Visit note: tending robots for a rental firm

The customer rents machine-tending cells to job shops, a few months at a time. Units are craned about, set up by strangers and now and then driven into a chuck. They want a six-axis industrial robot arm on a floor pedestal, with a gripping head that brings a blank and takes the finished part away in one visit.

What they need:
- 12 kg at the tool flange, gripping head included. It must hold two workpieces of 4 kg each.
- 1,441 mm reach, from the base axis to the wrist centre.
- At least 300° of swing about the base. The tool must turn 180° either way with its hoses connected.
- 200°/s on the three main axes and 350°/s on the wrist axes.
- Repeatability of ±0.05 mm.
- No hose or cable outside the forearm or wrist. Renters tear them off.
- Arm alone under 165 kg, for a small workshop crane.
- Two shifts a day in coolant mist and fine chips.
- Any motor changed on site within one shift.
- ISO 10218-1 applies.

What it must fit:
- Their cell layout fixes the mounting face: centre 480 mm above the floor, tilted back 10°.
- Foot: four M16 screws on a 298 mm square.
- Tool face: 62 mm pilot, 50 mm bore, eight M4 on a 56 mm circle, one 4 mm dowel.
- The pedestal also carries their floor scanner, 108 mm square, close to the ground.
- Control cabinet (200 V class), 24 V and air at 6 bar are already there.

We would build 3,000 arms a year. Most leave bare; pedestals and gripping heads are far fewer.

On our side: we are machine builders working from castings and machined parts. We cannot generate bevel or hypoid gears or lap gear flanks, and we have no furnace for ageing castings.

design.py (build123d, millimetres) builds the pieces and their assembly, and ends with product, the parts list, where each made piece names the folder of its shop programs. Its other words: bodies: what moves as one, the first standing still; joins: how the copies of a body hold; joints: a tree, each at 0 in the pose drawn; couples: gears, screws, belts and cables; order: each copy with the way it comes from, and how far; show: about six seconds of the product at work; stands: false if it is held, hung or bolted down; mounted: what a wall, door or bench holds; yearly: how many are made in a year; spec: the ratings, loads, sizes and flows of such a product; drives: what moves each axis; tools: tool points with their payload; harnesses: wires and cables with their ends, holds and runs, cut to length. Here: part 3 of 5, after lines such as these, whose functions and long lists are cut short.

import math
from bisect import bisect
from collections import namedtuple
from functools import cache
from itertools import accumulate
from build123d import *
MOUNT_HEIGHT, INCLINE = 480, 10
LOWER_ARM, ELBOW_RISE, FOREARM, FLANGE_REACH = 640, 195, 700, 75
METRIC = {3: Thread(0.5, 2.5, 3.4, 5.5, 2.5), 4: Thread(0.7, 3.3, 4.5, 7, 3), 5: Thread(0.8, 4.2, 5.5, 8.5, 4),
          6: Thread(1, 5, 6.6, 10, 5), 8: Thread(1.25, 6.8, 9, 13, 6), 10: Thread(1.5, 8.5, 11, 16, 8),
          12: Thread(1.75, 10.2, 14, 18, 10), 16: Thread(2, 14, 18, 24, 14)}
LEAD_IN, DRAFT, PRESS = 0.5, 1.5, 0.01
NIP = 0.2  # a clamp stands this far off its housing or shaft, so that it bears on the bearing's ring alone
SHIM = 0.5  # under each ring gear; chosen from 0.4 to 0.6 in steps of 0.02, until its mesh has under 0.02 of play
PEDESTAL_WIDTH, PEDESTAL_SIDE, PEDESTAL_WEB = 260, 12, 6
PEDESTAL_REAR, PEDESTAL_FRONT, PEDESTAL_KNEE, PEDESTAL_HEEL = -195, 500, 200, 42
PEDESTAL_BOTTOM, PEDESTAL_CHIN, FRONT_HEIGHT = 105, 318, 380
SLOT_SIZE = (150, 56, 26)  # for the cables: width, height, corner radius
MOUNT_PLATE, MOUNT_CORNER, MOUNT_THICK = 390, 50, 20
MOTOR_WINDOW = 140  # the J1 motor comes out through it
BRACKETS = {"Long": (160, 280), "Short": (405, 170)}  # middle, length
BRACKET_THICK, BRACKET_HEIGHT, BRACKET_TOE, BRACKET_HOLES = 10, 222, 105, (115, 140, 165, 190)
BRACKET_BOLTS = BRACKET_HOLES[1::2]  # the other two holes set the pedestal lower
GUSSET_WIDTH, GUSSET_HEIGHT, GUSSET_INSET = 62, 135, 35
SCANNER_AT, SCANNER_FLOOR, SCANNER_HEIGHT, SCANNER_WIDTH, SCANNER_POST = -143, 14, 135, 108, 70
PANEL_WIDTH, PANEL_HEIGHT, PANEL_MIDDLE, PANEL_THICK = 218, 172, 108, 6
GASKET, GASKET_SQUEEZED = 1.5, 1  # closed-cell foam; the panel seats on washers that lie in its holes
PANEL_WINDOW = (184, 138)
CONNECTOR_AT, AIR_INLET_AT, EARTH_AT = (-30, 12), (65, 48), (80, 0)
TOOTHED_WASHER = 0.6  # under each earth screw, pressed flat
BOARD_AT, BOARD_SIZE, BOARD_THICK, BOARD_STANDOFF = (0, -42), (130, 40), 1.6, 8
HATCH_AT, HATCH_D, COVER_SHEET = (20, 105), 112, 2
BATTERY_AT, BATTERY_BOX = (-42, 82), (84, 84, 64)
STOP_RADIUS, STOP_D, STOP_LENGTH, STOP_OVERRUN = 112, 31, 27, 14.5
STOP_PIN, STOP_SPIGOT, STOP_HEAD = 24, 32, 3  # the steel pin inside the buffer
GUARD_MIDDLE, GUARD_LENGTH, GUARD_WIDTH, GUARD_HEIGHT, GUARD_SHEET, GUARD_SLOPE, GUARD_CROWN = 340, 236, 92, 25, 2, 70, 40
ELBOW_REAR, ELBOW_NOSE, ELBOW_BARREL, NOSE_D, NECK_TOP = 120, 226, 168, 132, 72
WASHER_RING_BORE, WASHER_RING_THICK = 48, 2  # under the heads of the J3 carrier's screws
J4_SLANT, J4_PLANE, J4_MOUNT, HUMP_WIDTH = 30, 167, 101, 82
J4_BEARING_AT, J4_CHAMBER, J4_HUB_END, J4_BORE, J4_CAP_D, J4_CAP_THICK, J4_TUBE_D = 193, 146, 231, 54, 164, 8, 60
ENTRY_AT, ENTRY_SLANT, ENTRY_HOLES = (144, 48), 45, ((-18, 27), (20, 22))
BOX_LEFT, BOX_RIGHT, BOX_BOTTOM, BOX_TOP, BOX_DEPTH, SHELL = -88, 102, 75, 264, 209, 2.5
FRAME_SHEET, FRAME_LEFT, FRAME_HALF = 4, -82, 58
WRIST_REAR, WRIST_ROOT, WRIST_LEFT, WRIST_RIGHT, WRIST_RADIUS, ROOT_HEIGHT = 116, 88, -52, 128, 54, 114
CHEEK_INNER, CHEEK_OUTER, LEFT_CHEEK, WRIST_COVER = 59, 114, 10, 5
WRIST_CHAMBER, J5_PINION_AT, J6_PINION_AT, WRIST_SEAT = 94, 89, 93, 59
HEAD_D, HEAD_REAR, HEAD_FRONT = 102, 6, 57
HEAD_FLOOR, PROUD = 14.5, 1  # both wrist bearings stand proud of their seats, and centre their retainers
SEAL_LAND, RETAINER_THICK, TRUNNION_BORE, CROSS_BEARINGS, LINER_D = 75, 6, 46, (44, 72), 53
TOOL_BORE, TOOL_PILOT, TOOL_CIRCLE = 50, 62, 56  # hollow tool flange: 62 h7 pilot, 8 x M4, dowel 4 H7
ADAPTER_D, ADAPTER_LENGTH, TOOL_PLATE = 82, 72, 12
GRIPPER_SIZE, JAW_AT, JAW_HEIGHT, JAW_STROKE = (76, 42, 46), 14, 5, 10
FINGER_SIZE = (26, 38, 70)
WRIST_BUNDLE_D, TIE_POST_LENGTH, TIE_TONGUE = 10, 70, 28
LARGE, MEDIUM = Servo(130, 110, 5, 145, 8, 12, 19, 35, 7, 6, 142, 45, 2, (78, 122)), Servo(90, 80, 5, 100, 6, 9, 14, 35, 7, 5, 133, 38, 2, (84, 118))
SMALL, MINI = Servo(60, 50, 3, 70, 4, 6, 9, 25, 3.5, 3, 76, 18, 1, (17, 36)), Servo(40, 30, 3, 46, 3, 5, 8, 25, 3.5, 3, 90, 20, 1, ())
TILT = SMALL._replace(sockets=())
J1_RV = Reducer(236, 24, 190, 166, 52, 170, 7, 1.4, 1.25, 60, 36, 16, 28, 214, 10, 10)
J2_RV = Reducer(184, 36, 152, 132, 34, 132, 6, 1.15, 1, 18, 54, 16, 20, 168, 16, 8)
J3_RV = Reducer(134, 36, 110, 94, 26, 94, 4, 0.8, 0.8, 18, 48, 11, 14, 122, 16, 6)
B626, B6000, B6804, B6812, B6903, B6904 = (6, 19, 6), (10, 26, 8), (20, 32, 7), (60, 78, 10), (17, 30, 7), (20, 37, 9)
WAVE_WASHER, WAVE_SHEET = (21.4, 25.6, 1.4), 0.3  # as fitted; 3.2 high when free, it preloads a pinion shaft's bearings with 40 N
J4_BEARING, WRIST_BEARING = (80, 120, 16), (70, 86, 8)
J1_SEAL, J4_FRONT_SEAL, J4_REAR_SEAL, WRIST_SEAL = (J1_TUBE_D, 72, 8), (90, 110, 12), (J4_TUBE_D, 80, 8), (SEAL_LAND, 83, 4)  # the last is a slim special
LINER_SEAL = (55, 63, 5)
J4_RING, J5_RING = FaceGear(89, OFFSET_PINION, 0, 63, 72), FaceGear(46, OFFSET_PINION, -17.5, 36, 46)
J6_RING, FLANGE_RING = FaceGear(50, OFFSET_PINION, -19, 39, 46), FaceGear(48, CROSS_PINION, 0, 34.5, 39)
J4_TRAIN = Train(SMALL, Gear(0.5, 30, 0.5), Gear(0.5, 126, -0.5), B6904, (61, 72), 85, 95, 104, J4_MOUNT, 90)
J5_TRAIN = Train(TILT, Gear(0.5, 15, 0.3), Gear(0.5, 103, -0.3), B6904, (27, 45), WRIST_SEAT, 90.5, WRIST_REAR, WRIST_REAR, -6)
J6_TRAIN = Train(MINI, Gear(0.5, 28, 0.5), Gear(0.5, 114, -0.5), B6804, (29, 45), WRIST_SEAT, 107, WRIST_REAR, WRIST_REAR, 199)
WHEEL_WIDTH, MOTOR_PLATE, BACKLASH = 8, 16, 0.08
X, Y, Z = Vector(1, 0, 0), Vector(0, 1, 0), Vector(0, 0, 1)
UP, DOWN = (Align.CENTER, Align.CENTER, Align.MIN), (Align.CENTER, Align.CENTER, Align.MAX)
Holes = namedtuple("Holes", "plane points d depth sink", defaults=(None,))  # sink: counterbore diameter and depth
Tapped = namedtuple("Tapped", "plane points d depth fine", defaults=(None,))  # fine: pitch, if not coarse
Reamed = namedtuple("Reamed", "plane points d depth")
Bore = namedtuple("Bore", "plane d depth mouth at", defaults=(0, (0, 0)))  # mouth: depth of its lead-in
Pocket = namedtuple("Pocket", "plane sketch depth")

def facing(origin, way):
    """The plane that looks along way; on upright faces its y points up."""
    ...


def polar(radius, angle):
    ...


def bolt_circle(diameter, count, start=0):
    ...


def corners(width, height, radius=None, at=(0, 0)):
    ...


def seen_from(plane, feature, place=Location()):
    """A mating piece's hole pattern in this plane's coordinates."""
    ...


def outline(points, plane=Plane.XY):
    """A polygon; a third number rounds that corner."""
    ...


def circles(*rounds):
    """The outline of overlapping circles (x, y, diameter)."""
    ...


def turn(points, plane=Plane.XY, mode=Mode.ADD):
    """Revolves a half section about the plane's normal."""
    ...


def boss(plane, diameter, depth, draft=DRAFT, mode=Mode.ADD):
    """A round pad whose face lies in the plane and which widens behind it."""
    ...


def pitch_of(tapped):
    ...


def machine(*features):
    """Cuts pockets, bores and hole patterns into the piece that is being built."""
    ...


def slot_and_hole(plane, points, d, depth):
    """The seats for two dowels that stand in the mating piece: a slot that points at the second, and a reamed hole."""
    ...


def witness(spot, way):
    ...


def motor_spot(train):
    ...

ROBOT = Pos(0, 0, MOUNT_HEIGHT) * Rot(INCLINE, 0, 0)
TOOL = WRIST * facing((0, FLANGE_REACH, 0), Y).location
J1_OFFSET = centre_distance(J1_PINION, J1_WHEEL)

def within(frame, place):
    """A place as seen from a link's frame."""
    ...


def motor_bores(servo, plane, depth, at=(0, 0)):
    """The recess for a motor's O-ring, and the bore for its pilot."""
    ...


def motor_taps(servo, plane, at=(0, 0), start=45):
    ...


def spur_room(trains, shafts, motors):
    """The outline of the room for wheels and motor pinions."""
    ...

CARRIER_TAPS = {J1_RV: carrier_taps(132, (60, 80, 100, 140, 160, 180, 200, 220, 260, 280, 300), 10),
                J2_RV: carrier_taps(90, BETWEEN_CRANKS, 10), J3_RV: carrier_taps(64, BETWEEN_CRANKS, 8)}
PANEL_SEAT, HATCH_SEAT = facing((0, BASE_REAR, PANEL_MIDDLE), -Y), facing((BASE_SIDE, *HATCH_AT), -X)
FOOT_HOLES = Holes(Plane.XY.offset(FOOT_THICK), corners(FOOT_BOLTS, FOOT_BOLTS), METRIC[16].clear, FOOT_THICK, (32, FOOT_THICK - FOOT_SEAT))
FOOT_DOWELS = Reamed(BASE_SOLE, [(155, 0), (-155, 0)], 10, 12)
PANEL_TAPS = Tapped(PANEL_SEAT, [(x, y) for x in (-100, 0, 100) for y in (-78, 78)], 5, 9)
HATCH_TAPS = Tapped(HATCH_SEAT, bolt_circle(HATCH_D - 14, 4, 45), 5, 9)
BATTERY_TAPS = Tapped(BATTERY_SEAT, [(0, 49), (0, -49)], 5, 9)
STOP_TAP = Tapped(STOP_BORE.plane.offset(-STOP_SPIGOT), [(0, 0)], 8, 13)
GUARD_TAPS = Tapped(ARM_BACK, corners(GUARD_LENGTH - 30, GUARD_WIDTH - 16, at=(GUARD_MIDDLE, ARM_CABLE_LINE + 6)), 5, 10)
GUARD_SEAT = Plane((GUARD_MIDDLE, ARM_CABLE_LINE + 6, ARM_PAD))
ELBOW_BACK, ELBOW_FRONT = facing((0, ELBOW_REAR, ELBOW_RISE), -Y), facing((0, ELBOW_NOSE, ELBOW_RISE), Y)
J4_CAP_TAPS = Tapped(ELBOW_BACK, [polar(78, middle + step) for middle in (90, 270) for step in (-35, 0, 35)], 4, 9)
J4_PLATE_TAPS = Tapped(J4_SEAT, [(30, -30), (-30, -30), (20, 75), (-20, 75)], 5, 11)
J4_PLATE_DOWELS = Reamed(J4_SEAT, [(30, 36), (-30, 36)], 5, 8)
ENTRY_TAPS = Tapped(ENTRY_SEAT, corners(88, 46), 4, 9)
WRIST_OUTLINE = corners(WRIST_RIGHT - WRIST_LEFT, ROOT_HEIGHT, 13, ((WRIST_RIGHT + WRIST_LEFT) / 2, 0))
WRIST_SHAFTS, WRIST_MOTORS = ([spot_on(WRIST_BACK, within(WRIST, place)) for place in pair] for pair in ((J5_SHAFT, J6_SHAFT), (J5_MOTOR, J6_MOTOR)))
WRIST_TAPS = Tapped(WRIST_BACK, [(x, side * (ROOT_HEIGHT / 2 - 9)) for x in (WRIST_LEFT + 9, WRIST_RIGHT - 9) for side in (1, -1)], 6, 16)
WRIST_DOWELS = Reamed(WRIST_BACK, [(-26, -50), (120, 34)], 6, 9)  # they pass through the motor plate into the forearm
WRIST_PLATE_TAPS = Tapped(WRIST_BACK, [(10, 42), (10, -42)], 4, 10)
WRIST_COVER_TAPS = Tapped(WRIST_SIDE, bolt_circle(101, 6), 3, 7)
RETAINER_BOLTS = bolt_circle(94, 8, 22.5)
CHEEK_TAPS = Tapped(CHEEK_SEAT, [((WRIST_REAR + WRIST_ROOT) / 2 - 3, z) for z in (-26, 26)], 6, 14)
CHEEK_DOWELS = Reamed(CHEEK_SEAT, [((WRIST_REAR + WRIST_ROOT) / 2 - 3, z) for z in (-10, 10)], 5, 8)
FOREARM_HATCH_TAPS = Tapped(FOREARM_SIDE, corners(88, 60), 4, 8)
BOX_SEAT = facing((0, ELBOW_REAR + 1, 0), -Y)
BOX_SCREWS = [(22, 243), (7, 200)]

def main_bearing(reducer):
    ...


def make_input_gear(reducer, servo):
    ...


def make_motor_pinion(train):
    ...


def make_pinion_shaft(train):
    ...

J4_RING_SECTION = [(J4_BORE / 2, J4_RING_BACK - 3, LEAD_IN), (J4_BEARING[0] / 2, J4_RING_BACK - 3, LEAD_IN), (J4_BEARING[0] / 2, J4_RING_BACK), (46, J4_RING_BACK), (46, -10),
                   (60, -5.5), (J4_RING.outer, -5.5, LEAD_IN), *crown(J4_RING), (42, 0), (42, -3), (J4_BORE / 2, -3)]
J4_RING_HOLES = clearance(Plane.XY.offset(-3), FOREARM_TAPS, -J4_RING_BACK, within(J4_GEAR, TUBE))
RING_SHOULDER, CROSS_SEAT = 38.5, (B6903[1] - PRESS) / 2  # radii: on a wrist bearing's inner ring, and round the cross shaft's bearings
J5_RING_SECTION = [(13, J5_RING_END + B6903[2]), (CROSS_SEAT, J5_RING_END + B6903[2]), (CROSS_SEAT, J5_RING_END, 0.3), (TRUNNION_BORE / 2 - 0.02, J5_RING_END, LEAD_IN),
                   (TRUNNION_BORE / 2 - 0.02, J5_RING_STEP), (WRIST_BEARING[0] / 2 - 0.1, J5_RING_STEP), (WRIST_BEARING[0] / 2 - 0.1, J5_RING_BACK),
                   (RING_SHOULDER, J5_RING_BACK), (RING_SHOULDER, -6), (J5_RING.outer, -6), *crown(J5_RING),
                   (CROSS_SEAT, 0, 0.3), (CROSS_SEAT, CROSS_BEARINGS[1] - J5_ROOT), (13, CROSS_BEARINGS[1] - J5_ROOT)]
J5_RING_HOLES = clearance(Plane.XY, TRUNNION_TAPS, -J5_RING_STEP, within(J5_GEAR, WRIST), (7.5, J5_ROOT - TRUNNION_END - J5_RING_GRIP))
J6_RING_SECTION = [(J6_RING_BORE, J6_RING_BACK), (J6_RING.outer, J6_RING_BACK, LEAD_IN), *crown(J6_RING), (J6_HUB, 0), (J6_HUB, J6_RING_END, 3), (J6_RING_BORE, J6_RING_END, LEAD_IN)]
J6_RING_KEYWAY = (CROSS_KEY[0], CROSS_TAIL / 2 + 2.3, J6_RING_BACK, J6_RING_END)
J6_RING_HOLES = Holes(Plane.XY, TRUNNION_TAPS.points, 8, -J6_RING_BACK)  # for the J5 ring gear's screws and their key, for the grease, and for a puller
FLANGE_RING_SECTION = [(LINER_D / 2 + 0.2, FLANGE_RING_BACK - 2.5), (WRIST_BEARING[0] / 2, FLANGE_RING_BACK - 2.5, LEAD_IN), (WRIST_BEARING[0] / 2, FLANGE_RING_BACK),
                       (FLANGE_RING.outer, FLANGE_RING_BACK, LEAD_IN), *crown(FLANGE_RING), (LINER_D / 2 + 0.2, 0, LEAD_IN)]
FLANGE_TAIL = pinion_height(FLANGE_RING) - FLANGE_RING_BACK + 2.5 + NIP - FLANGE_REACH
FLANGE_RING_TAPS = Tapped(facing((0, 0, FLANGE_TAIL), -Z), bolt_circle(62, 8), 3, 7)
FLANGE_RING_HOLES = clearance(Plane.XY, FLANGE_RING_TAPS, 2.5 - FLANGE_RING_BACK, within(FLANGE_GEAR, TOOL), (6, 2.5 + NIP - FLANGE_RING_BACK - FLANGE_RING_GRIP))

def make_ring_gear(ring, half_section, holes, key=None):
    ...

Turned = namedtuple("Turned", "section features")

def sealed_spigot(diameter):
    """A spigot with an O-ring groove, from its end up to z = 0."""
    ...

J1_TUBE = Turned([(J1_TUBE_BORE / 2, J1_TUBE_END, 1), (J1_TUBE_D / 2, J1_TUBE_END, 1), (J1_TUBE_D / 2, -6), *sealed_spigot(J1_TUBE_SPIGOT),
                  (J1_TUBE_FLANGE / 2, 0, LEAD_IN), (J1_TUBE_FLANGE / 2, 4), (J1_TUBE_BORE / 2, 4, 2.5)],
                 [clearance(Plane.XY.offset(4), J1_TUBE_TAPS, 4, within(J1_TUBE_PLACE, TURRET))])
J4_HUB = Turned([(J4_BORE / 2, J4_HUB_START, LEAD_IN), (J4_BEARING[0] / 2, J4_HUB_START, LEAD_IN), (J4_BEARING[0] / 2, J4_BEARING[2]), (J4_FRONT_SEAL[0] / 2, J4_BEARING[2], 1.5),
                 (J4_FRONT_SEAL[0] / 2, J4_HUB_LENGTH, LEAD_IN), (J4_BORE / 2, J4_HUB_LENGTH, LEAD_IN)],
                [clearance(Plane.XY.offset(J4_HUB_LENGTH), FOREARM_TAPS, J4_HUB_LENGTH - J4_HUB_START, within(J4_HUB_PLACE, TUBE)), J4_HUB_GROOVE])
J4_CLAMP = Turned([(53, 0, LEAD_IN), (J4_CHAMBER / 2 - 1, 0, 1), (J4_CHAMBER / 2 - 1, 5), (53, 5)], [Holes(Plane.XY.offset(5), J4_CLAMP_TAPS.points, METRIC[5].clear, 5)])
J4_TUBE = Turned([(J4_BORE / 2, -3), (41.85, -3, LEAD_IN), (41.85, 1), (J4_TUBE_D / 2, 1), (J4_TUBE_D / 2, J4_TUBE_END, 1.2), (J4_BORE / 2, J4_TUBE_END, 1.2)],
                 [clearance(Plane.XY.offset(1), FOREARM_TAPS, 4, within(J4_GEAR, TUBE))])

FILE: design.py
J4_CAP = Turned([(J4_REAR_SEAL[1] / 2, 3), (J4_REAR_SEAL[1] / 2, -6, 1), *sealed_spigot(J4_CHAMBER), (J4_CAP_D / 2, 0), (J4_CAP_D / 2, J4_CAP_THICK, LEAD_IN), (32, J4_CAP_THICK), (32, 3)],
                [Holes(Plane.XY.offset(J4_CAP_THICK), J4_CAP_TAPS.points, METRIC[4].clear, J4_CAP_THICK),
                 FRAME_TAPS := Tapped(Plane.XY.offset(J4_CAP_THICK), corners(80, 80), 5, 9.5)])
RETAINER = Turned([(40, 0), (WRIST_BEARING[1] / 2 + 0.01, 0), (WRIST_BEARING[1] / 2 + 0.01, NIP - PROUD), (HEAD_D / 2, NIP - PROUD), (HEAD_D / 2, RETAINER_THICK, LEAD_IN),
                   (WRIST_SEAL[1] / 2, RETAINER_THICK, LEAD_IN), (WRIST_SEAL[1] / 2, 1.5), (40, 1.5)],
                  [Holes(Plane.XY.offset(RETAINER_THICK), RETAINER_BOLTS, METRIC[3].clear, RETAINER_THICK + PROUD - NIP, (6, 3))])
WRIST_LID = Turned([(0, 2), (40, 2), (40, -6), *sealed_spigot(WRIST_CHAMBER), (WRIST_RADIUS, 0), (WRIST_RADIUS, 3), (46, 3), (40, WRIST_COVER + 3), (0, WRIST_COVER + 3)],
                   [Holes(Plane.XY.offset(3), WRIST_COVER_TAPS.points, METRIC[3].clear, 3), WRIST_GREASE := Tapped(Plane.XY.offset(WRIST_COVER + 3), [(0, 26)], 10, 8, 1)])
FLANGE_SHOULDER, LINER_ROOM, LINER_PRESS = HEAD_FRONT + PROUD - FLANGE_REACH, -12, 0.06
LINER_END, LINER_TRACK = HEAD_REAR + 1 - FLANGE_REACH, 9
LINER = Turned([(TOOL_BORE / 2, LINER_END, 0.8), (LINER_SEAL[0] / 2, LINER_END, 1), (LINER_SEAL[0] / 2, LINER_END + LINER_TRACK), ((LINER_D + LINER_PRESS) / 2, LINER_END + LINER_TRACK),
                ((LINER_D + LINER_PRESS) / 2, LINER_ROOM, 0.3), (TOOL_BORE / 2, LINER_ROOM, 0.3)], [])  # it turns with the tool flange
FLANGE_MARK = witness((0, SEAL_LAND / 2, -8), Y)
TOOL_FLANGE = Turned([(LINER_D / 2, FLANGE_TAIL, LEAD_IN), (WRIST_BEARING[0] / 2, FLANGE_TAIL, LEAD_IN), (WRIST_BEARING[0] / 2, FLANGE_SHOULDER), (SEAL_LAND / 2, FLANGE_SHOULDER, LEAD_IN),
                      (SEAL_LAND / 2, -5, LEAD_IN), (TOOL_PILOT / 2, -5), (TOOL_PILOT / 2, 0, 0.3), (TOOL_BORE / 2, 0, 0.3), (TOOL_BORE / 2, LINER_ROOM), (LINER_D / 2, LINER_ROOM)],
                     [FLANGE_RING_TAPS, TOOL_TAPS := Tapped(Plane.XY, bolt_circle(TOOL_CIRCLE, 8, 22.5), 4, 8), TOOL_DOWEL := Reamed(Plane.XY, [polar(TOOL_CIRCLE / 2, 90)], 4, 6), FLANGE_MARK])
STOP = Turned([(METRIC[STOP_TAP.d].clear / 2, -STOP_SPIGOT), (STOP_PIN / 2 - 0.01, -STOP_SPIGOT, 1), (STOP_PIN / 2 - 0.01, STOP_LENGTH - STOP_HEAD), (STOP_PIN / 2 + 1.5, STOP_LENGTH - STOP_HEAD),
               (STOP_PIN / 2 + 1.5, STOP_LENGTH, 1), (METRIC[STOP_TAP.d].clear / 2, STOP_LENGTH)], [])
ADAPTER = Turned([(22, 0, 1), (TOOL_PILOT / 2 + 0.02, 0), (TOOL_PILOT / 2 + 0.02, -4, LEAD_IN), (ADAPTER_D / 2, -4, 1), (ADAPTER_D / 2, ADAPTER_LENGTH, LEAD_IN), (32.5, ADAPTER_LENGTH), (32.5, 10), (22, 10, 1)],
                 [Holes(Plane.XY.offset(10), TOOL_TAPS.points, METRIC[4].clear, 10), Reamed(facing((0, 0, 0), -Z), seen_from(facing((0, 0, 0), -Z), TOOL_DOWEL), 4, 5),
                  ADAPTER_TAPS := Tapped(Plane.XY.offset(ADAPTER_LENGTH), bolt_circle(73.5, 4, 45), 5, 12)])


def make_turned(piece):
    with BuildPart() as part:
        turn(piece.section)
        machine(*piece.features)
    return part.part


# ======== Plates: an outline, a thickness and the holes in it
Plate = namedtuple("Plate", "sketch thick features", defaults=((),))
UNDERSIDE, MOTOR_PLATE_TOP = facing((0, 0, 0), -Z), Plane.XY.offset(MOTOR_PLATE)


def from_below(points):
    return [(x, -y) for x, y in points]


def motor_plate_features(trains, shafts, motors):
    """Seats for the tail bearings and their wave washers on the gears' side, and pilots and threads on the motors' side."""
    features = []
    for train, shaft, spot in zip(trains, from_below(shafts), motors):
        sunk = train.tail_at - train.plate_at
        features += [Bore(UNDERSIDE, B6000[1], sunk + B6000[2] + WAVE_WASHER[2], sunk, shaft),
                     *motor_bores(train.servo, MOTOR_PLATE_TOP, train.servo.spigot + 0.5, spot), motor_taps(train.servo, MOTOR_PLATE_TOP, spot)]
    return [*features, Holes(MOTOR_PLATE_TOP, motors, 18, MOTOR_PLATE)]


J4_GREASE = Tapped(MOTOR_PLATE_TOP, [(0, -23)], 10, MOTOR_PLATE + 2, 1)  # outlet; the inlet is in the elbow's right side
J4_PLATE = Plate(outline([(37.5, -38, 6), (37.5, 58, 20), (26, 80, 5), (-26, 80, 5), (-37.5, 58, 20), (-37.5, -38, 6)]), MOTOR_PLATE,
                 [Pocket(UNDERSIDE, spur_room([J4_TRAIN], [(0, 0)], from_below([motor_spot(J4_TRAIN)])), J4_TRAIN.tail_at - J4_MOUNT),
                  *motor_plate_features([J4_TRAIN], [(0, 0)], [motor_spot(J4_TRAIN)]), Holes(MOTOR_PLATE_TOP, J4_PLATE_TAPS.points, METRIC[5].clear, MOTOR_PLATE),
                  *slot_and_hole(UNDERSIDE, from_below(J4_PLATE_DOWELS.points), J4_PLATE_DOWELS.d, 7), J4_GREASE])
WRIST_PLATE = Plate(outline(WRIST_OUTLINE), MOTOR_PLATE,
                    [*motor_plate_features((J5_TRAIN, J6_TRAIN), WRIST_SHAFTS, WRIST_MOTORS), Bore(MOTOR_PLATE_TOP, TOOL_BORE, MOTOR_PLATE),
                     Holes(MOTOR_PLATE_TOP, WRIST_TAPS.points, METRIC[6].clear, MOTOR_PLATE), Holes(MOTOR_PLATE_TOP, WRIST_PLATE_TAPS.points, METRIC[4].clear, MOTOR_PLATE, (8, 5)),
                     *slot_and_hole(UNDERSIDE, from_below(WRIST_DOWELS.points), WRIST_DOWELS.d, MOTOR_PLATE + 0.5)])
WRIST_CHEEK = Plate(outline([(-26, -26, 25), (WRIST_REAR, -37, 5), (WRIST_REAR, 37, 5), (-26, 26, 25)]), LEFT_CHEEK,
                    [Bore(UNDERSIDE, B6804[1] - PRESS, B6804[2]), Bore(UNDERSIDE, 27, B6804[2] + 0.8, None), *slot_and_hole(UNDERSIDE, CHEEK_DOWELS.points, CHEEK_DOWELS.d, 6.5),
                     Holes(Plane.XY.offset(LEFT_CHEEK), CHEEK_TAPS.points, METRIC[6].clear, LEFT_CHEEK, (11, 6)),
                     Pocket(Plane.XY.offset(LEFT_CHEEK), outline([(24, -18, 7), (84, -22, 7), (84, 22, 7), (24, 18, 7)]), 3)])

TOOL_FACE = Plane.XY.offset(TOOL_PLATE)
TOOL_PLATE_PLACE = TOOL * ADAPTER_TAPS.plane.location
GRIPPERS = [TOOL_PLATE_PLACE * Plane((*spot, TOOL_PLATE + GRIPPER_SIZE[1] / 2), x_dir=Z.cross(way), z_dir=way).location for spot, way in (((4, 28), Y), ((4, -64), X))]
GRIPPER_HOLES = Holes(facing((0, GRIPPER_SIZE[1] / 2, 14), Y), [(-24, 10), (24, 10)], METRIC[5].clear, GRIPPER_SIZE[1])
GRIPPER_TAPS = Tapped(TOOL_FACE, [spot for place in GRIPPERS for spot in seen_from(TOOL_FACE, GRIPPER_HOLES, within(TOOL_PLATE_PLACE, place))], 5, TOOL_PLATE + 2)
GRIPPER_PLATE = Plate(outline([(-42, 72, 6), (-42, -40, 20), (0, -102, 8), (48, -102, 6), (48, 72, 6)]), TOOL_PLATE,
                      [Bore(TOOL_FACE, 46, TOOL_PLATE), Holes(TOOL_FACE, ADAPTER_TAPS.points, METRIC[5].clear, TOOL_PLATE, (10, 6)), GRIPPER_TAPS])
JAW_TAPS = Tapped(Plane.XY, [(0, -8), (0, 8)], 4, 8)
FINGER_WIDE, FINGER_DEEP = FINGER_SIZE[0] / 2, FINGER_SIZE[1] / 2
FINGER = Plate(outline([(FINGER_WIDE, -FINGER_DEEP, 2), (FINGER_WIDE, FINGER_DEEP, 2), (-FINGER_WIDE, FINGER_DEEP, 1), (6 - FINGER_WIDE, 0, 12), (-FINGER_WIDE, -FINGER_DEEP, 1)]), FINGER_SIZE[2],
               [Holes(Plane.XY.offset(FINGER_SIZE[2]), JAW_TAPS.points, METRIC[4].clear, FINGER_SIZE[2], (8, FINGER_SIZE[2] - 18))])


def make_plate(plate):
    with BuildPart() as part:
        extrude(plate.sketch, plate.thick, dir=Z)
        machine(*plate.features)
    return part.part


def pierced(sketch, *openings):
    """A flat blank less its openings: sketches, or (points, diameter)."""
    with BuildSketch() as blank:
        add(sketch)
        for opening in openings:
            add(circles(*[(*spot, opening[1]) for spot in opening[0]]) if isinstance(opening, tuple) else opening, mode=Mode.SUBTRACT)
    return blank.sketch


def screw_holes(tapped):
    return tapped.points, METRIC[tapped.d].clear


# ---- Shims, panels, covers and gaskets
J4_SHIM, WRIST_SHIM = (Plate(pierced(circles((0, 0, outside)), ([(0, 0)], sizes[0] + 0.3)), SHIM) for sizes, outside in ((J4_BEARING, 92), (WRIST_BEARING, 2 * RING_SHOULDER)))
# The J3 carrier's screws are of class 12.9; one steel washer for all nine spreads their preload over the elbow's aluminium
J3_WASHER_RING = Plate(pierced(circles((0, 0, MEDIUM.pilot - 1)), ([(0, 0)], WASHER_RING_BORE), screw_holes(CARRIER_TAPS[J3_RV])), WASHER_RING_THICK)
PANEL = ROBOT * PANEL_SEAT.offset(GASKET_SQUEEZED).location
PANEL_FACE, PANEL_THROUGH = Plane.XY.offset(PANEL_THICK), PANEL_THICK + 2
CONNECTOR_TAPS = Tapped(PANEL_FACE, corners(103, 32, at=CONNECTOR_AT), 4, PANEL_THROUGH)  # size 16B bulkhead housing
AIR_INLET_TAP, EARTH_TAP = Tapped(PANEL_FACE, [AIR_INLET_AT], 16, PANEL_THROUGH, 1), Tapped(PANEL_FACE, [EARTH_AT], 5, PANEL_THROUGH)
PANEL_EARTH_TAP = Tapped(UNDERSIDE, from_below([(EARTH_AT[0], EARTH_AT[1] + 20)]), 5, PANEL_THROUGH)  # for the strap to the base
BOARD_HOLES = corners(BOARD_SIZE[0] - 10, BOARD_SIZE[1] - 10)
BOARD_TAPS = Tapped(PANEL_FACE, [(BOARD_AT[0] + x, BOARD_AT[1] + y) for x, y in BOARD_HOLES], 3, PANEL_THROUGH)
CONNECTOR_PANEL = Plate(pierced(outline(corners(PANEL_WIDTH, PANEL_HEIGHT, 5)), screw_holes(PANEL_TAPS), outline(corners(86, 35, 3, CONNECTOR_AT))), PANEL_THICK,
                        [CONNECTOR_TAPS, AIR_INLET_TAP, EARTH_TAP, PANEL_EARTH_TAP, BOARD_TAPS])
PANEL_GASKET = Plate(pierced(outline(corners(PANEL_WIDTH, PANEL_HEIGHT, 5)), (PANEL_TAPS.points, GASKET_HOLE := 10.5), outline(corners(*PANEL_WINDOW, 12))), GASKET)
BASE_HATCH = Plate(pierced(circles((0, 0, HATCH_D)), screw_holes(HATCH_TAPS)), COVER_SHEET)
FOREARM_HATCH = Plate(pierced(outline(corners(102, 74, 9)), screw_holes(FOREARM_HATCH_TAPS)), COVER_SHEET)
ENTRY_PLATE = Plate(pierced(outline(corners(100, 58, 6)), screw_holes(ENTRY_TAPS), *[([(x, 0)], d) for x, d in ENTRY_HOLES]), COVER_SHEET)
JUNCTION_BOARD = Plate(pierced(outline(corners(*BOARD_SIZE)), (BOARD_HOLES, 3.2)), BOARD_THICK)
BOARD = PANEL * facing((*BOARD_AT, -BOARD_STANDOFF), -Z).location


def folded_strip(points, thick):
    """The section of a bent sheet: its one side runs through points, and each bend has the thickness as its inner radius."""
    spots = [Vector(point) for point in points]
    ways = [(b - a).normalized() for a, b in zip(spots, spots[1:])]
    near, far = [], []
    for spot, before, after in zip(spots, [ways[0], *ways], [*ways, ways[-1]]):
        other, bend = spot + Z.cross(before + after) * (thick / (1 + before.dot(after))), before.cross(after).Z
        radii = [(), ()] if abs(bend) < 1e-6 else [(2 * thick,), (thick,)][::1 if bend > 0 else -1]
        near.append((spot.X, spot.Y, *radii[0]))
        far.append((other.X, other.Y, *radii[1]))
    return near + far[::-1]


GUARD_FOOT = GUARD_CROWN / 2 + GUARD_HEIGHT / math.tan(math.radians(GUARD_SLOPE))
GUARD_FOLDS = [(-GUARD_WIDTH / 2, 0), (-GUARD_FOOT, 0), (-GUARD_CROWN / 2, GUARD_HEIGHT), (GUARD_CROWN / 2, GUARD_HEIGHT), (GUARD_FOOT, 0), (GUARD_WIDTH / 2, 0)]
GUARD_HOLES = Holes(Plane.XY.offset(GUARD_SHEET), seen_from(GUARD_SEAT, GUARD_TAPS), METRIC[5].clear, GUARD_SHEET)


def make_cable_guard():
    with BuildPart() as guard:
        extrude(outline(folded_strip(GUARD_FOLDS, GUARD_SHEET), Plane.YZ), GUARD_LENGTH / 2, both=True)
        machine(GUARD_HOLES)
    return guard.part

# The user panel, in the elbow's frame: a front leg on the J4 cap, the panel on the left, a rear leg that holds the cover.
FRAME_FRONT, FRAME_REAR = ELBOW_REAR - J4_CAP_THICK, BOX_SEAT.origin.Y - BOX_DEPTH + SHELL
FRAME_FOLDS = [(52, FRAME_FRONT), (FRAME_LEFT, FRAME_FRONT), (FRAME_LEFT, FRAME_REAR), (34, FRAME_REAR)]
FRAME_SIDE, FRAME_BACK, FRAME_FOOT = facing((FRAME_LEFT, 0, ELBOW_RISE), -X), facing((0, FRAME_REAR, 0), -Y), ELBOW_BACK.offset(J4_CAP_THICK + FRAME_SHEET)
VALVE_AT, TIE_POST_AT, VALVE_TAPS = (6, -36), (2, 24), Tapped(UNDERSIDE, [(-22, 0), (22, 0)], 4, 10)
FRAME_HOLES = [Holes(FRAME_FOOT, [(0, 0)], J4_TUBE_D + 6, FRAME_SHEET), Holes(FRAME_FOOT, FRAME_TAPS.points, METRIC[5].clear, FRAME_SHEET),
               Holes(FRAME_SIDE, [TIE_POST_AT], METRIC[6].clear, FRAME_SHEET),
               Holes(FRAME_SIDE, [(VALVE_AT[0] + x, VALVE_AT[1]) for x, _ in VALVE_TAPS.points], METRIC[4].clear, FRAME_SHEET)]
AIR_OUTLET_TAP, USER_SOCKET_TAP = Tapped(FRAME_SIDE, [(-78, 3)], 16, FRAME_SHEET + 2, 1), Tapped(FRAME_SIDE, [(48, 10)], 20, FRAME_SHEET + 2, 1)
BOX_TAPS = Tapped(FRAME_BACK, BOX_SCREWS, 4, FRAME_SHEET + 2)


def make_user_panel():
    with BuildPart() as panel:
        extrude(outline(folded_strip(FRAME_FOLDS, FRAME_SHEET), Plane.XY.offset(ELBOW_RISE)), FRAME_HALF, both=True)
        machine(*FRAME_HOLES, AIR_OUTLET_TAP, USER_SOCKET_TAP, BOX_TAPS)
    return panel.part


# ---- Pedestal
def pedestal_top(y):
    """The height of the mounting plate's underside."""
    return MOUNT_HEIGHT - MOUNT_THICK / math.cos(math.radians(INCLINE)) + y * math.tan(math.radians(INCLINE))


def slot_outline(grown=0):
    width, height, radius = SLOT_SIZE
    return outline(corners(width + 2 * grown, height + 2 * grown, radius + grown))


DECK_HEIGHT, PEDESTAL_INSIDE = pedestal_top(PEDESTAL_KNEE), PEDESTAL_WIDTH - 2 * PEDESTAL_SIDE
BELLY = Vector(0, PEDESTAL_HEEL - PEDESTAL_REAR, PEDESTAL_BOTTOM - PEDESTAL_CHIN)
BELLY_PLANE = Plane(Vector(0, PEDESTAL_REAR, PEDESTAL_CHIN) + BELLY / 2, x_dir=X, z_dir=X.cross(BELLY))
BRACKET_TAPS = Tapped(Plane.XY.offset(PEDESTAL_SIDE), [(middle, z) for middle, _ in BRACKETS.values() for z in BRACKET_BOLTS], 12, PEDESTAL_SIDE + 4)
SIDE_PLATE = Plate(pierced(outline([(PEDESTAL_FRONT, PEDESTAL_BOTTOM), (PEDESTAL_FRONT, DECK_HEIGHT), (PEDESTAL_KNEE, DECK_HEIGHT), (PEDESTAL_REAR, pedestal_top(PEDESTAL_REAR)),
                                    (PEDESTAL_REAR, PEDESTAL_CHIN), (PEDESTAL_HEEL, PEDESTAL_BOTTOM)]), outline(corners(200, 165, 12, (288, 318)))), PEDESTAL_SIDE, [BRACKET_TAPS])
DECK_PLATE = Plate(outline(corners(PEDESTAL_INSIDE, PEDESTAL_FRONT - PEDESTAL_KNEE - 4)), PEDESTAL_WEB)
FRONT_PLATE = Plate(outline(corners(PEDESTAL_INSIDE, FRONT_HEIGHT)), PEDESTAL_WEB)
REAR_PLATE = Plate(pierced(outline(corners(PEDESTAL_INSIDE, 100)), slot_outline()), PEDESTAL_WEB)
BELLY_PLATE = Plate(outline(corners(PEDESTAL_INSIDE, 300)), PEDESTAL_WEB)
MOUNT_TAPS = Tapped(Plane.XY.offset(MOUNT_THICK), FOOT_HOLES.points, 16, MOUNT_THICK + 4)
MOUNT_OUTLINE = [(i * x, j * y) for i, j in ((1, 1), (-1, 1), (-1, -1), (1, -1))
                 for x, y in [(MOUNT_PLATE / 2, MOUNT_PLATE / 2 - MOUNT_CORNER), (MOUNT_PLATE / 2 - MOUNT_CORNER, MOUNT_PLATE / 2)][::i * j]]
MOTOR_HATCH_TAPS = Tapped(facing((0, J1_OFFSET, 0), -Z), corners(MOTOR_WINDOW + 20, MOTOR_WINDOW - 20), 5, 10)
MOUNTING_PLATE = Plate(pierced(outline(MOUNT_OUTLINE), outline(corners(MOTOR_WINDOW, MOTOR_WINDOW, 12, (0, J1_OFFSET)))), MOUNT_THICK,
                       [MOUNT_TAPS, MOTOR_HATCH_TAPS, MOUNT_DOWELS := Holes(MOUNT_TAPS.plane, FOOT_DOWELS.points, 10, 14)])
MOTOR_HATCH = Plate(pierced(outline(corners(MOTOR_WINDOW + 40, MOTOR_WINDOW + 20, 10)), screw_holes(MOTOR_HATCH_TAPS)), COVER_SHEET)
BRACKET_WALLS = {size: Plate(pierced(outline(corners(length, BRACKET_HEIGHT - BRACKET_THICK, at=(0, (BRACKET_HEIGHT + BRACKET_THICK) / 2))),
                                     ([(0, z) for z in BRACKET_HOLES], METRIC[12].clear)), BRACKET_THICK) for size, (_, length) in BRACKETS.items()}
BRACKET_SOLES = {size: Plate(pierced(outline([(-length / 2, 0), (length / 2, 0), (length / 2, -BRACKET_TOE, 14), (-length / 2, -BRACKET_TOE, 14)]),
                                     ([(side * length / 7, -76) for side in (1, -1)], 18)), BRACKET_THICK) for size, (_, length) in BRACKETS.items()}
GUSSET = Plate(outline([(0, 0), (GUSSET_WIDTH, 0), (GUSSET_WIDTH, 8), (8, GUSSET_HEIGHT), (0, GUSSET_HEIGHT)]), BRACKET_THICK)
SCANNER_TOP = SCANNER_FLOOR + SCANNER_HEIGHT
SCANNER_TAPS = Tapped(Plane.XY.offset(SCANNER_HEIGHT), corners(88, 40), 5, 8)
SCANNER_PLATE = Plate(pierced(outline(corners(SCANNER_WIDTH, SCANNER_WIDTH, 24)), screw_holes(SCANNER_TAPS)), PEDESTAL_WEB)
SCANNER_POST_PLACE = Pos(0, SCANNER_AT, SCANNER_TOP + PEDESTAL_WEB)


def make_scanner_post():
    with BuildPart() as post:
        with BuildSketch():
            RectangleRounded(SCANNER_POST, SCANNER_POST, 6)
            RectangleRounded(SCANNER_POST - 6, SCANNER_POST - 6, 3, mode=Mode.SUBTRACT)
        extrude(amount=PEDESTAL_CHIN)
        split(bisect_by=Plane(within(SCANNER_POST_PLACE, BELLY_PLANE.location)), keep=Keep.BOTTOM)
    return post.part


# ======== The members of the gear, turned and plate families
def make_j2_input_gear():
    return make_input_gear(J2_RV, LARGE)


def make_j3_input_gear():
    return make_input_gear(J3_RV, MEDIUM)


def make_j4_motor_pinion():
    return make_motor_pinion(J4_TRAIN)


def make_j6_motor_pinion():
    return make_motor_pinion(J6_TRAIN)


def make_j4_pinion_shaft():
    return make_pinion_shaft(J4_TRAIN)


def make_j5_pinion_shaft():
    return make_pinion_shaft(J5_TRAIN)


def make_j6_pinion_shaft():
    return make_pinion_shaft(J6_TRAIN)


def make_j4_ring_gear():
    return make_ring_gear(J4_RING, J4_RING_SECTION, J4_RING_HOLES)


def make_j5_ring_gear():
    return make_ring_gear(J5_RING, J5_RING_SECTION, J5_RING_HOLES)


def make_j6_ring_gear():
    return make_ring_gear(J6_RING, J6_RING_SECTION, J6_RING_HOLES, J6_RING_KEYWAY)


def make_flange_ring_gear():
    return make_ring_gear(FLANGE_RING, FLANGE_RING_SECTION, FLANGE_RING_HOLES)


def make_j1_cable_tube():
    return make_turned(J1_TUBE)


def make_j4_cable_tube():
    return make_turned(J4_TUBE)


def make_j4_hub():
    return make_turned(J4_HUB)


def make_j4_bearing_clamp():
    return make_turned(J4_CLAMP)


def make_tool_flange():
    return make_turned(TOOL_FLANGE)


def make_j2_stop():
    return make_turned(STOP)


def make_j4_cap():
    return make_turned(J4_CAP)


def make_wrist_liner():
    return make_turned(LINER)


def make_tool_adapter():
    return make_turned(ADAPTER)


def make_wrist_lid():
    return make_turned(WRIST_LID)


def make_seal_retainer():
    return make_turned(RETAINER)


def make_j3_washer_ring():
    return make_plate(J3_WASHER_RING)


def make_j4_ring_shim():
    return make_plate(J4_SHIM)


def make_wrist_ring_shim():
    return make_plate(WRIST_SHIM)


def make_j4_motor_plate():
    return make_plate(J4_PLATE)


def make_wrist_motor_plate():
    return make_plate(WRIST_PLATE)


def make_wrist_cheek():
    return make_plate(WRIST_CHEEK)


def make_gripper_plate():
    return make_plate(GRIPPER_PLATE)


def make_finger():
    return make_plate(FINGER)


def make_connector_panel():
    return make_plate(CONNECTOR_PANEL)


def make_panel_gasket():
    return make_plate(PANEL_GASKET)


def make_base_hatch():
    return make_plate(BASE_HATCH)


def make_motor_hatch():
    return make_plate(MOTOR_HATCH)


def make_forearm_hatch():
    return make_plate(FOREARM_HATCH)


def make_entry_plate():
    return make_plate(ENTRY_PLATE)


def make_junction_board():
    return make_plate(JUNCTION_BOARD)


def make_mounting_plate():
    return make_plate(MOUNTING_PLATE)


def make_side_plate():
    return make_plate(SIDE_PLATE)


def make_deck_plate():
    return make_plate(DECK_PLATE)


def make_front_plate():
    return make_plate(FRONT_PLATE)


def make_rear_plate():
    return make_plate(REAR_PLATE)


def make_belly_plate():
    return make_plate(BELLY_PLATE)


def make_scanner_plate():
    return make_plate(SCANNER_PLATE)


def make_gusset():
    return make_plate(GUSSET)


def make_long_bracket_wall():
    return make_plate(BRACKET_WALLS["Long"])


def make_long_bracket_sole():
    return make_plate(BRACKET_SOLES["Long"])


def make_short_bracket_wall():
    return make_plate(BRACKET_WALLS["Short"])


def make_short_bracket_sole():
    return make_plate(BRACKET_SOLES["Short"])


# ======== Standard parts and bought units
END_WASHERS = {3: (12, 1.5, 10), 5: (20, 2, 12), 6: (25, 3, 16)}  # outside, thickness, length of the screw


@cache
def make_screw(size, length, button=False):
    thread = METRIC[size]
    height = 0.55 * size if button else size
    head = [(0.95 * size, 0), (0.95 * size, 0.1 * size), (0.78 * size, 0.36 * size), (0.45 * size, height)] if button else [(thread.head / 2, 0), (thread.head / 2, height, 0.1 * size)]
    with BuildPart() as screw:
        turn([(0, -length), (size / 2, -length, 0.1 * size), (size / 2, 0), *head, (0, height)])
        with BuildSketch(Plane.XY.offset(height)):
            RegularPolygon(thread.key * (0.39 if button else 0.5), 6, major_radius=False)
        extrude(amount=-0.55 * height, mode=Mode.SUBTRACT)
    return screw.part


@cache
def make_plug(size, length):
    with BuildPart() as plug:
        turn([(0, -length), (size / 2, -length, 0.1 * size), (size / 2, 0), (0, 0)])
        with BuildSketch():
            RegularPolygon(size / 4, 6, major_radius=False)
        extrude(amount=-0.5 * length, mode=Mode.SUBTRACT)
    return plug.part


@cache
def make_dowel(diameter, length):
    with BuildPart() as dowel:
        turn([(0, 0), (diameter / 2, 0, 0.1 * diameter), (diameter / 2, length, 0.1 * diameter), (0, length)])
    return dowel.part


@cache
def make_washer(bore, outside, thick):
    with BuildPart() as washer:
        turn([(bore / 2, 0), (outside / 2, 0), (outside / 2, thick), (bore / 2, thick)])
    return washer.part


def make_wave_washer():
    bore, outside, height = WAVE_WASHER
    wave = (height - WAVE_SHEET) / 2
    rims = [Edge.make_spline([(*polar(diameter / 2, angle), wave + polar(wave, 3 * angle)[0]) for angle in range(0, 360, 10)], periodic=True) for diameter in (bore, outside)]
    with BuildPart() as washer:
        extrude(Face.make_surface_from_curves(*rims), WAVE_SHEET, dir=Z)
    return washer.part


def make_toothed_washer():
    with BuildPart() as washer:
        turn([(2.65, 0), (5, 0), (5, TOOTHED_WASHER), (2.65, TOOTHED_WASHER)])
        with PolarLocations(5, 10):
            Box(2.4, 1, TOOTHED_WASHER, align=UP, mode=Mode.SUBTRACT)
    return washer.part


@cache
def make_bearing_ring(bearing, inner):
    bore, outside, width = bearing
    track = bore / 2 + (outside - bore) * (0.25 if bearing in (J4_BEARING, WRIST_BEARING) else 0.16) + 0.04 * (not inner)
    seat, row = (bore if inner else outside) / 2, min(width / 4, (outside - bore) / 14, bore / 9)
    with BuildPart() as ring:
        turn([(seat, 0, 0.3), (track, 0), (track, width / 2 - row), (track + row, width / 2), (track, width / 2 + row), (track, width), (seat, width, 0.3)])
    return ring.part


@cache
def make_lip_seal(seal):
    shaft, outside, width = seal
    with BuildPart() as ring:
        turn([(shaft / 2 + a * (outside - shaft) / 2, b * width) for a, b in (
            (0.93, 0), (1, 0.1), (1, 0.9), (0.93, 1), (0.72, 1), (0.72, 0.28), (0.35, 0.28), (0.35, 0.95), (0.23, 0.95), (-0.6 / (outside - shaft), 0.72), (0.2, 0.28), (0.22, 0))])
    return ring.part


def make_reducer_seal(reducer):
    return make_lip_seal((reducer.carrier, main_bearing(reducer)[1], 5))


def make_o_ring(bore, cord):
    with BuildPart() as ring:
        Torus((bore + cord) / 2, cord / 2)
    return ring.part


def make_eye_bolt():
    with BuildPart() as bolt:
        turn([(0, -18), (5, -18, 1), (5, 0), (12.5, 0), (12.5, 3.5), (2.2, 7), (0, 7)])
        with Locations(Location((0, 0, 21), (90, 0, 0))):
            Torus(16.5, 4)
    return bolt.part


def clip_reach(bundle):
    """From a P-clip's screw to the middle of its bundle."""
    return bundle / 2 + 8


@cache
def make_p_clip(bundle):
    """Screw on the z axis, bundle along x."""
    with BuildPart() as clip:
        with BuildSketch(Plane.YZ):
            with Locations((clip_reach(bundle), bundle / 2 + 2.5)):
                Circle(bundle / 2 + 2.5)
            Polygon((-7, 0), (clip_reach(bundle), 0), (clip_reach(bundle), 2), (-7, 2), align=None)
            with Locations((clip_reach(bundle), bundle / 2 + 2.5)):
                Circle(bundle / 2, mode=Mode.SUBTRACT)
        extrude(amount=7.5, both=True)
        Hole(3.2)
    return clip.part


HOLDER_HEIGHT = 34


def make_conduit_holder(conduit):
    with BuildPart() as holder:
        extrude(outline(corners(44, 18, 4)), 5)
        extrude(outline([(-9, 5), (9, 5), (12, HOLDER_HEIGHT + 12, 8), (-12, HOLDER_HEIGHT + 12, 8)], Plane.YZ), 10, both=True)
        machine(Holes(Plane.YZ.offset(10), [(0, HOLDER_HEIGHT)], conduit, 20), Holes(Plane.XY.offset(5), [(-16, 0), (16, 0)], METRIC[5].clear, 5))
    return holder.part


def make_grommet(bundle, hole, wall=COVER_SHEET, lip=2):
    with BuildPart() as grommet:
        turn([(bundle / 2, -3, 1), (hole / 2 + lip, -3, 1), (hole / 2 + lip, 0), (hole / 2, 0), (hole / 2, wall), (hole / 2 + 2, wall),
              (hole / 2 + 2, wall + 3, 1), (bundle / 2, wall + 3, 1)])
    return grommet.part


def make_edge_trim():
    # it lines the pedestal's cable slot
    with BuildPart() as trim:
        extrude(Pos(0, 0, -2) * pierced(slot_outline(6), slot_outline(-2)), PEDESTAL_WEB + 4, dir=Z)
        extrude(pierced(slot_outline(7), slot_outline()), PEDESTAL_WEB, dir=Z, mode=Mode.SUBTRACT)
    return trim.part


STANDOFF_TAP, STANDOFF_STUD, STANDOFF_FLATS, STANDOFF_UNDERCUT = Tapped(Plane.XY.offset(BOARD_STANDOFF), [(0, 0)], 3, 6), 6, 5.5, 0.75
TIE_POST_TAPS = [Tapped(face, [(0, 0)], 6, 12) for face in (UNDERSIDE, Plane.XY.offset(TIE_POST_LENGTH))]


def make_standoff():
    with BuildPart() as standoff:
        Cylinder(0.59 * STANDOFF_FLATS, BOARD_STANDOFF, align=UP)
        chamfer(standoff.edges().filter_by(GeomType.CIRCLE), 0.08 * STANDOFF_FLATS)
        with BuildSketch():
            RegularPolygon(STANDOFF_FLATS / 2, 6, major_radius=False, rotation=30)
        extrude(amount=BOARD_STANDOFF, mode=Mode.INTERSECT)
        r, root = STANDOFF_TAP.d / 2, STANDOFF_TAP.d / 2 - 0.65 * pitch_of(STANDOFF_TAP)
        turn([(0, 0), (root, 0), (root, -STANDOFF_UNDERCUT), (r, -STANDOFF_UNDERCUT), (r, -STANDOFF_STUD, 0.3), (0, -STANDOFF_STUD)])
        machine(Holes(*STANDOFF_TAP[:4]))
    return standoff.part


def make_tie_post():
    with BuildPart() as post:
        with BuildSketch():
            RegularPolygon(5, 6, major_radius=False)
        extrude(amount=TIE_POST_LENGTH)
        machine(*TIE_POST_TAPS)
    return post.part


CONNECTOR_HEIGHT, HOOD_LENGTH, GLAND_AT, GLAND_LENGTH = 27, 62, 18, 24


def make_connector_housing():
    with BuildPart() as housing:
        extrude(outline(corners(114, 44, 4)), 4)
        extrude(outline(corners(93, 43, 5)), CONNECTOR_HEIGHT)
        extrude(outline(corners(78, 32, 2)), -8)  # contact insert
        for side in (1, -1):  # locking levers
            extrude(outline([(side * 22, 12, 3), (side * 46, 24, 2), (side * 46, 34, 2), (side * 18, 24, 3)], Plane.XZ), 24, both=True)
        extrude(outline(corners(94, 44), Plane.XY.offset(CONNECTOR_HEIGHT)), 10, mode=Mode.SUBTRACT)
        machine(Holes(Plane.XY.offset(4), corners(103, 32), METRIC[4].clear, 4))
    return housing.part


def make_connector_hood():
    with BuildPart() as hood:
        loft([outline(corners(width, 43, 5), Plane.XY.offset(z)) for width, z in ((93, 0), (93, 18), (74, HOOD_LENGTH))], ruled=True)
        for x, y in corners(44, 50):  # studs for the locking levers
            boss(facing((x, y, 8), math.copysign(1, y) * Y), 7, 5, 0)
        for side in (1, -1):  # cable glands
            mouth = Plane((side * GLAND_AT, 0, HOOD_LENGTH))
            extrude(outline(bolt_circle(31, 6), mouth), 5)
            extrude(outline(bolt_circle(30, 6), mouth.offset(9)), 9)
            turn([(0, 0), (12, 0), (12, GLAND_LENGTH, 3), (0, GLAND_LENGTH)], mouth)
    return hood.part


AIR_ELBOW_HEIGHT, AIR_ELBOW_REACH, AIR_ELBOW_STEM = 30, 24, 10


def make_air_elbow():
    """Its outer port points to -y; the inner one is in the threaded stem."""
    with BuildPart() as fitting:
        turn([(0, -AIR_ELBOW_STEM), (8, -AIR_ELBOW_STEM, LEAD_IN), (8, AIR_ELBOW_HEIGHT + 9, 3), (0, AIR_ELBOW_HEIGHT + 9)])
        extrude(outline(bolt_circle(24, 6)), 8)
        boss(facing((0, -AIR_ELBOW_REACH, AIR_ELBOW_HEIGHT), -Y), 15, AIR_ELBOW_REACH, 0)
    return fitting.part


def make_user_socket():
    with BuildPart() as socket:
        turn([(0, -10), (10, -10, LEAD_IN), (10, 0), (24, 0), (24, 3, 1), (15, 3), (15, 9, 1), (11, 9), (11, 7), (0, 7)])
    return socket.part


VALVE_SIZE = (54, 34, 40)


def make_valve_block():
    with BuildPart() as valve:
        Box(*VALVE_SIZE[:2], 14, align=UP)
        with Locations((0, -8.5, 14), (0, 8.5, 14)):
            Box(34, 16, VALVE_SIZE[2] - 14, align=UP)
        machine(VALVE_TAPS)
    return valve.part


def make_battery_box():
    with BuildPart() as box:
        extrude(outline(corners(BATTERY_BOX[0] + 10, BATTERY_BOX[1] + 26, 6)), 4)
        extrude(outline(corners(*BATTERY_BOX[:2], 12)), BATTERY_BOX[2] - 10)
        extrude(outline(corners(BATTERY_BOX[0] + 4, BATTERY_BOX[1] + 4, 14), Plane.XY.offset(BATTERY_BOX[2] - 10)), 10)  # lid
        fillet(box.faces().sort_by(Axis.Z)[-1].edges(), 3)
        machine(Holes(Plane.XY.offset(4), BATTERY_TAPS.points, METRIC[5].clear, 4))
    return box.part


def make_scanner_body():
    r = SCANNER_WIDTH / 2
    with BuildPart() as scanner:
        turn([(0, 32), (r - 2, 32), (r - 2, 46), (r - 12, 50), (r - 5, 92), (0, 92)])  # window
        extrude(outline(corners(SCANNER_WIDTH, SCANNER_WIDTH, 36), Plane.XY.offset(92)), SCANNER_HEIGHT - 92)
        machine(SCANNER_TAPS)
    return scanner.part


def make_scanner_cap():
    r = SCANNER_WIDTH / 2
    with BuildPart() as cap:
        extrude(outline([(-r, -r, r - 1), (r, -r, r - 1), (r, r, 30), (-r, r, 30)]), 32)
        chamfer(cap.faces().sort_by(Axis.Z)[0].edges(), 4)
    return cap.part


JAW_GUIDE = [(-16, -12), (16, -12), (16, -6), (13, -6), (13, 0), (-13, 0), (-13, -6), (-16, -6)]


def make_gripper_body():
    with BuildPart() as gripper:
        extrude(outline(corners(*GRIPPER_SIZE[:2], 3)), GRIPPER_SIZE[2])
        extrude(outline(JAW_GUIDE, Plane((0, 0, GRIPPER_SIZE[2]), x_dir=Y, z_dir=X)), 2 * JAW_AT + JAW_STROKE - 3, both=True, mode=Mode.SUBTRACT)
        machine(GRIPPER_HOLES)
    return gripper.part


def make_gripper_jaw():
    """The finger's seat is z = 0; the jaw closes toward -x."""
    with BuildPart() as jaw:
        guide = [(y - math.copysign(0.05, y), {-12: -11.95, -6: -6.05, 0: JAW_HEIGHT}[z]) for y, z in JAW_GUIDE]
        extrude(outline(guide, Plane((0.2 - JAW_AT, 0, -JAW_HEIGHT), x_dir=Y, z_dir=X)), 2 * JAW_AT - 3.2)
        machine(JAW_TAPS)
    return jaw.part


# ======== Parts list
YELLOW, BLACK, GREY, STEEL = "#f2c200 paint", "#17181a paint", "#35363a paint", "case-hardening steel 16MnCr5"
ALLOY, CAST_ALLOY, PLATE_STEEL, SHEET_STEEL = "aluminium 6061-T6", "aluminium A356", "mild steel S235", "steel DC01"
# The aluminium castings stay as cast, and their walls are sized for that; the face gears are shimmed and run in, not lapped
# Over the paint, a warning to sling the arm before the motor is drawn is stencilled beside each of the J1 to J4 motors:
# on the base by its hatch, on the turret, and twice on the elbow housing
MADE = [("cast iron", BLACK, ["Base"]), ("ductile iron", YELLOW, ["Turret"]), (CAST_ALLOY, YELLOW, ["Lower arm", "Elbow housing"]),
        (CAST_ALLOY, GREY, ["Forearm", "Wrist housing", "Wrist head"]), ("ABS", "#232427 plastic", ["Elbow cover", "J4 motor cover"]),
        (STEEL, "steel", ["J1 wheel", "J1 pinion", "J2 input gear", "J3 input gear", "J4 motor pinion", "J5 motor pinion", "J6 motor pinion",
                          "J4 pinion shaft", "J5 pinion shaft", "J6 pinion shaft", "J4 ring gear", "J5 ring gear", "J6 ring gear", "Flange ring gear", "Cross shaft", "Wrist liner"]),
        ("steel C45", "steel", ["J1 cable tube", "J4 cable tube", "J4 hub", "J4 bearing clamp", "Tool flange"]), ("steel C45", "blackened steel", ["J2 stop"]),
        (ALLOY, "aluminium", ["J4 cap", "J4 motor plate", "Tool adapter", "Finger"]), ("spring steel", "steel", ["J4 ring shim", "Wrist ring shim"]),
        (ALLOY, GREY, ["Wrist motor plate", "Wrist cheek", "Wrist lid", "Seal retainer"]), (ALLOY, BLACK, ["Gripper plate"]),
        (PLATE_STEEL, BLACK, ["Connector panel"]), (SHEET_STEEL, BLACK, ["Base hatch", "Entry plate"]), (SHEET_STEEL, GREY, ["Forearm hatch", "Motor hatch"]),
        (SHEET_STEEL, YELLOW, ["Cable guard"]), (PLATE_STEEL, "#77797c paint", ["User panel"]), (PLATE_STEEL, "steel", ["J3 washer ring"]),
        ("foam", "black rubber", ["Panel gasket"]), ("FR4", "green plastic", ["Junction board"]),
        (PLATE_STEEL, GREY, ["Mounting plate", "Side plate", "Deck plate", "Front plate", "Rear plate", "Belly plate", "Scanner post", "Scanner plate",
                             "Long bracket wall", "Long bracket sole", "Short bracket wall", "Short bracket sole", "Gusset"])]
PIECES = {name: {"folder": name.lower().replace(" ", "_"), "material": material, "finish": finish} for material, finish, names in MADE for name in names}
SERVOS = {LARGE: ("Large", "2.5 kW, 8 N m", 9000), MEDIUM: ("Medium", "1 kW, 4 N m", 4500), SMALL: ("Small", "400 W, 1.27 N m", 1500),
          TILT: ("Tilt", "400 W, 1.27 N m, rear sockets", 1500), MINI: ("Wrist", "250 W, 0.48 N m", 900)}
SERVO_PARTS = {"stator": (0.49, BLACK), "winding": (0.11, "copper"), "brake": (0.12, "steel"), "encoder": (0.005, "green plastic"),
               "cap": (0.02, "#c8201c plastic"), "rotor": (0.235, "steel")}  # share of the mass, finish
REDUCER_PARTS = ("case", "carrier", "main bearing", "seal", "crank", "disc A", "disc B")
REDUCERS = {J1_RV: ("J1", "490 N m, 25:1, hollow", (4400, 4700, 400, 30, 220, 1020, 1020)), J2_RV: ("J2", "600 N m, 120:1", (2050, 3050, 260, 20, 270, 600, 600)),
            J3_RV: ("J3", "245 N m, 107:1", (1200, 1450, 140, 10, 130, 300, 300))}  # grams of each part
BEARINGS = {B626: "626", B6000: "6000", B6804: "6804", B6903: "6903"}


def xyz(vector):
    return [round(value, 6) for value in vector]


def point(place, *offset):
    return xyz((place * Pos(*offset)).position)


def direction(place, way=Z):
    return xyz((place * Pos(way)).position - place.position)


def female(tapped):
    return [{"male": False, "d": tapped.d, "pitch": pitch_of(tapped), "from": point(tapped.plane.location, *spot, 0),
             "to": point(tapped.plane.location, *spot, -tapped.depth)} for spot in tapped.points]


def male(size, pitch, length, start=0):
    return [{"male": True, "d": size, "pitch": pitch, "from": [0, 0, -start], "to": [0, 0, -length]}]

def bought(name, sold_as, finish=None, grams=None, **more):
    PIECES[name] = {"bought": sold_as, **({"finish": finish, "grams": grams} if finish else {}), **more}
    return name


# ======== Fitting: each step notes where its copies stand, what they move with and how they are joined
PLACES, BODIES, JOINS, JOINTS, COUPLES, MOTORS = {}, {"base": []}, [], [], [], {}
FLIP = Rot(180, 0, 0)
# Pressed bearing rings, shaft seals, dowels and the key stand at their nominal sizes: their grip comes from their tolerance classes.
# Ball bearings that are pressed into aluminium are bonded as well. The outer rings on the pinion shafts slide in H7 bores
# J6 is driven through the axis of J5, so its motor and pinion turn with both. Each is one shaft; two hinges in line add its turns
SUMMING = {"J6 shaft": "J6 shaft bearing", "J6 rotor": "J6 rotor bearing"}


def stand(name, body, place):
    PLACES.setdefault(name, []).append(place)
    BODIES.setdefault(body, []).append(label := f"{name}-{len(PLACES[name])}")
    return label


def last(name):
    return f"{name}-{len(PLACES[name])}"


def step(labels, place, travel, way=Z):
    """The copies come in against the place's z, or with a negative travel along it."""
    return {"put": labels, "from": direction(place, way * math.copysign(1, travel)), "travel": abs(travel)} if travel else {"put": labels}


def put(name, body, place, travel=0, way=Z, **joins):
    label = stand(name, body, place)
    JOINS.extend([label, other, kind] for kind, others in joins.items() for other in ([others] if isinstance(others, str) else others))
    return [step([label], place, travel, way)]


def group(name, steps, place, travel, way=Z):
    return [{"group": name, "steps": steps}, step([f"@{name}"], place, travel, way)]


def mouths(frame, feature, lift=0):
    return [frame * feature.plane.location * Pos(*spot, lift) for spot in feature.points]


def screws(body, frame, tapped, grip, length, button=False, sunk=0):
    size = f"M{tapped.d}x{length}"
    name = bought(f"Button screw {size}", f"ISO7380 {size}") if button else bought(f"Screw {size}", f"ISO4762 {size}")
    places = mouths(frame, tapped, grip)
    return [step([stand(name, body, place) for place in places], places[0], length + sunk + 2)]


def washers(body, frame, tapped, lift=0):
    name, places = bought(f"Washer M{tapped.d}", f"ISO7089 M{tapped.d}"), mouths(frame, tapped, lift)
    return [step([stand(name, body, place) for place in places], places[0], 5)]


def earth_screw(frame, tap, length):
    # the earth lead's ring lies on bare metal, and lifts washer and screw by its thickness
    name = bought("Toothed washer M5", "toothed lock washer DIN6797 A 5.3, zinc steel", "zinc steel", 0.3)
    return put(name, "base", mouths(frame, tap)[0], 5) + screws("base", frame, tap, TOOTHED_WASHER, length)


def end_screw(body, frame, tap, gap):
    """The washer and screw that hold a gear which stands by the gap beyond its shaft's end."""
    outside, thick, length = END_WASHERS[tap.d]
    name = bought(f"Washer M{tap.d}x{outside}", f"shaft end washer M{tap.d}, {outside} x {thick}, zinc steel", "zinc steel", round(outside ** 2 * thick / 170))
    return put(name, body, mouths(frame, tap, gap)[0], 5) + screws(body, frame, tap, gap + thick, length)
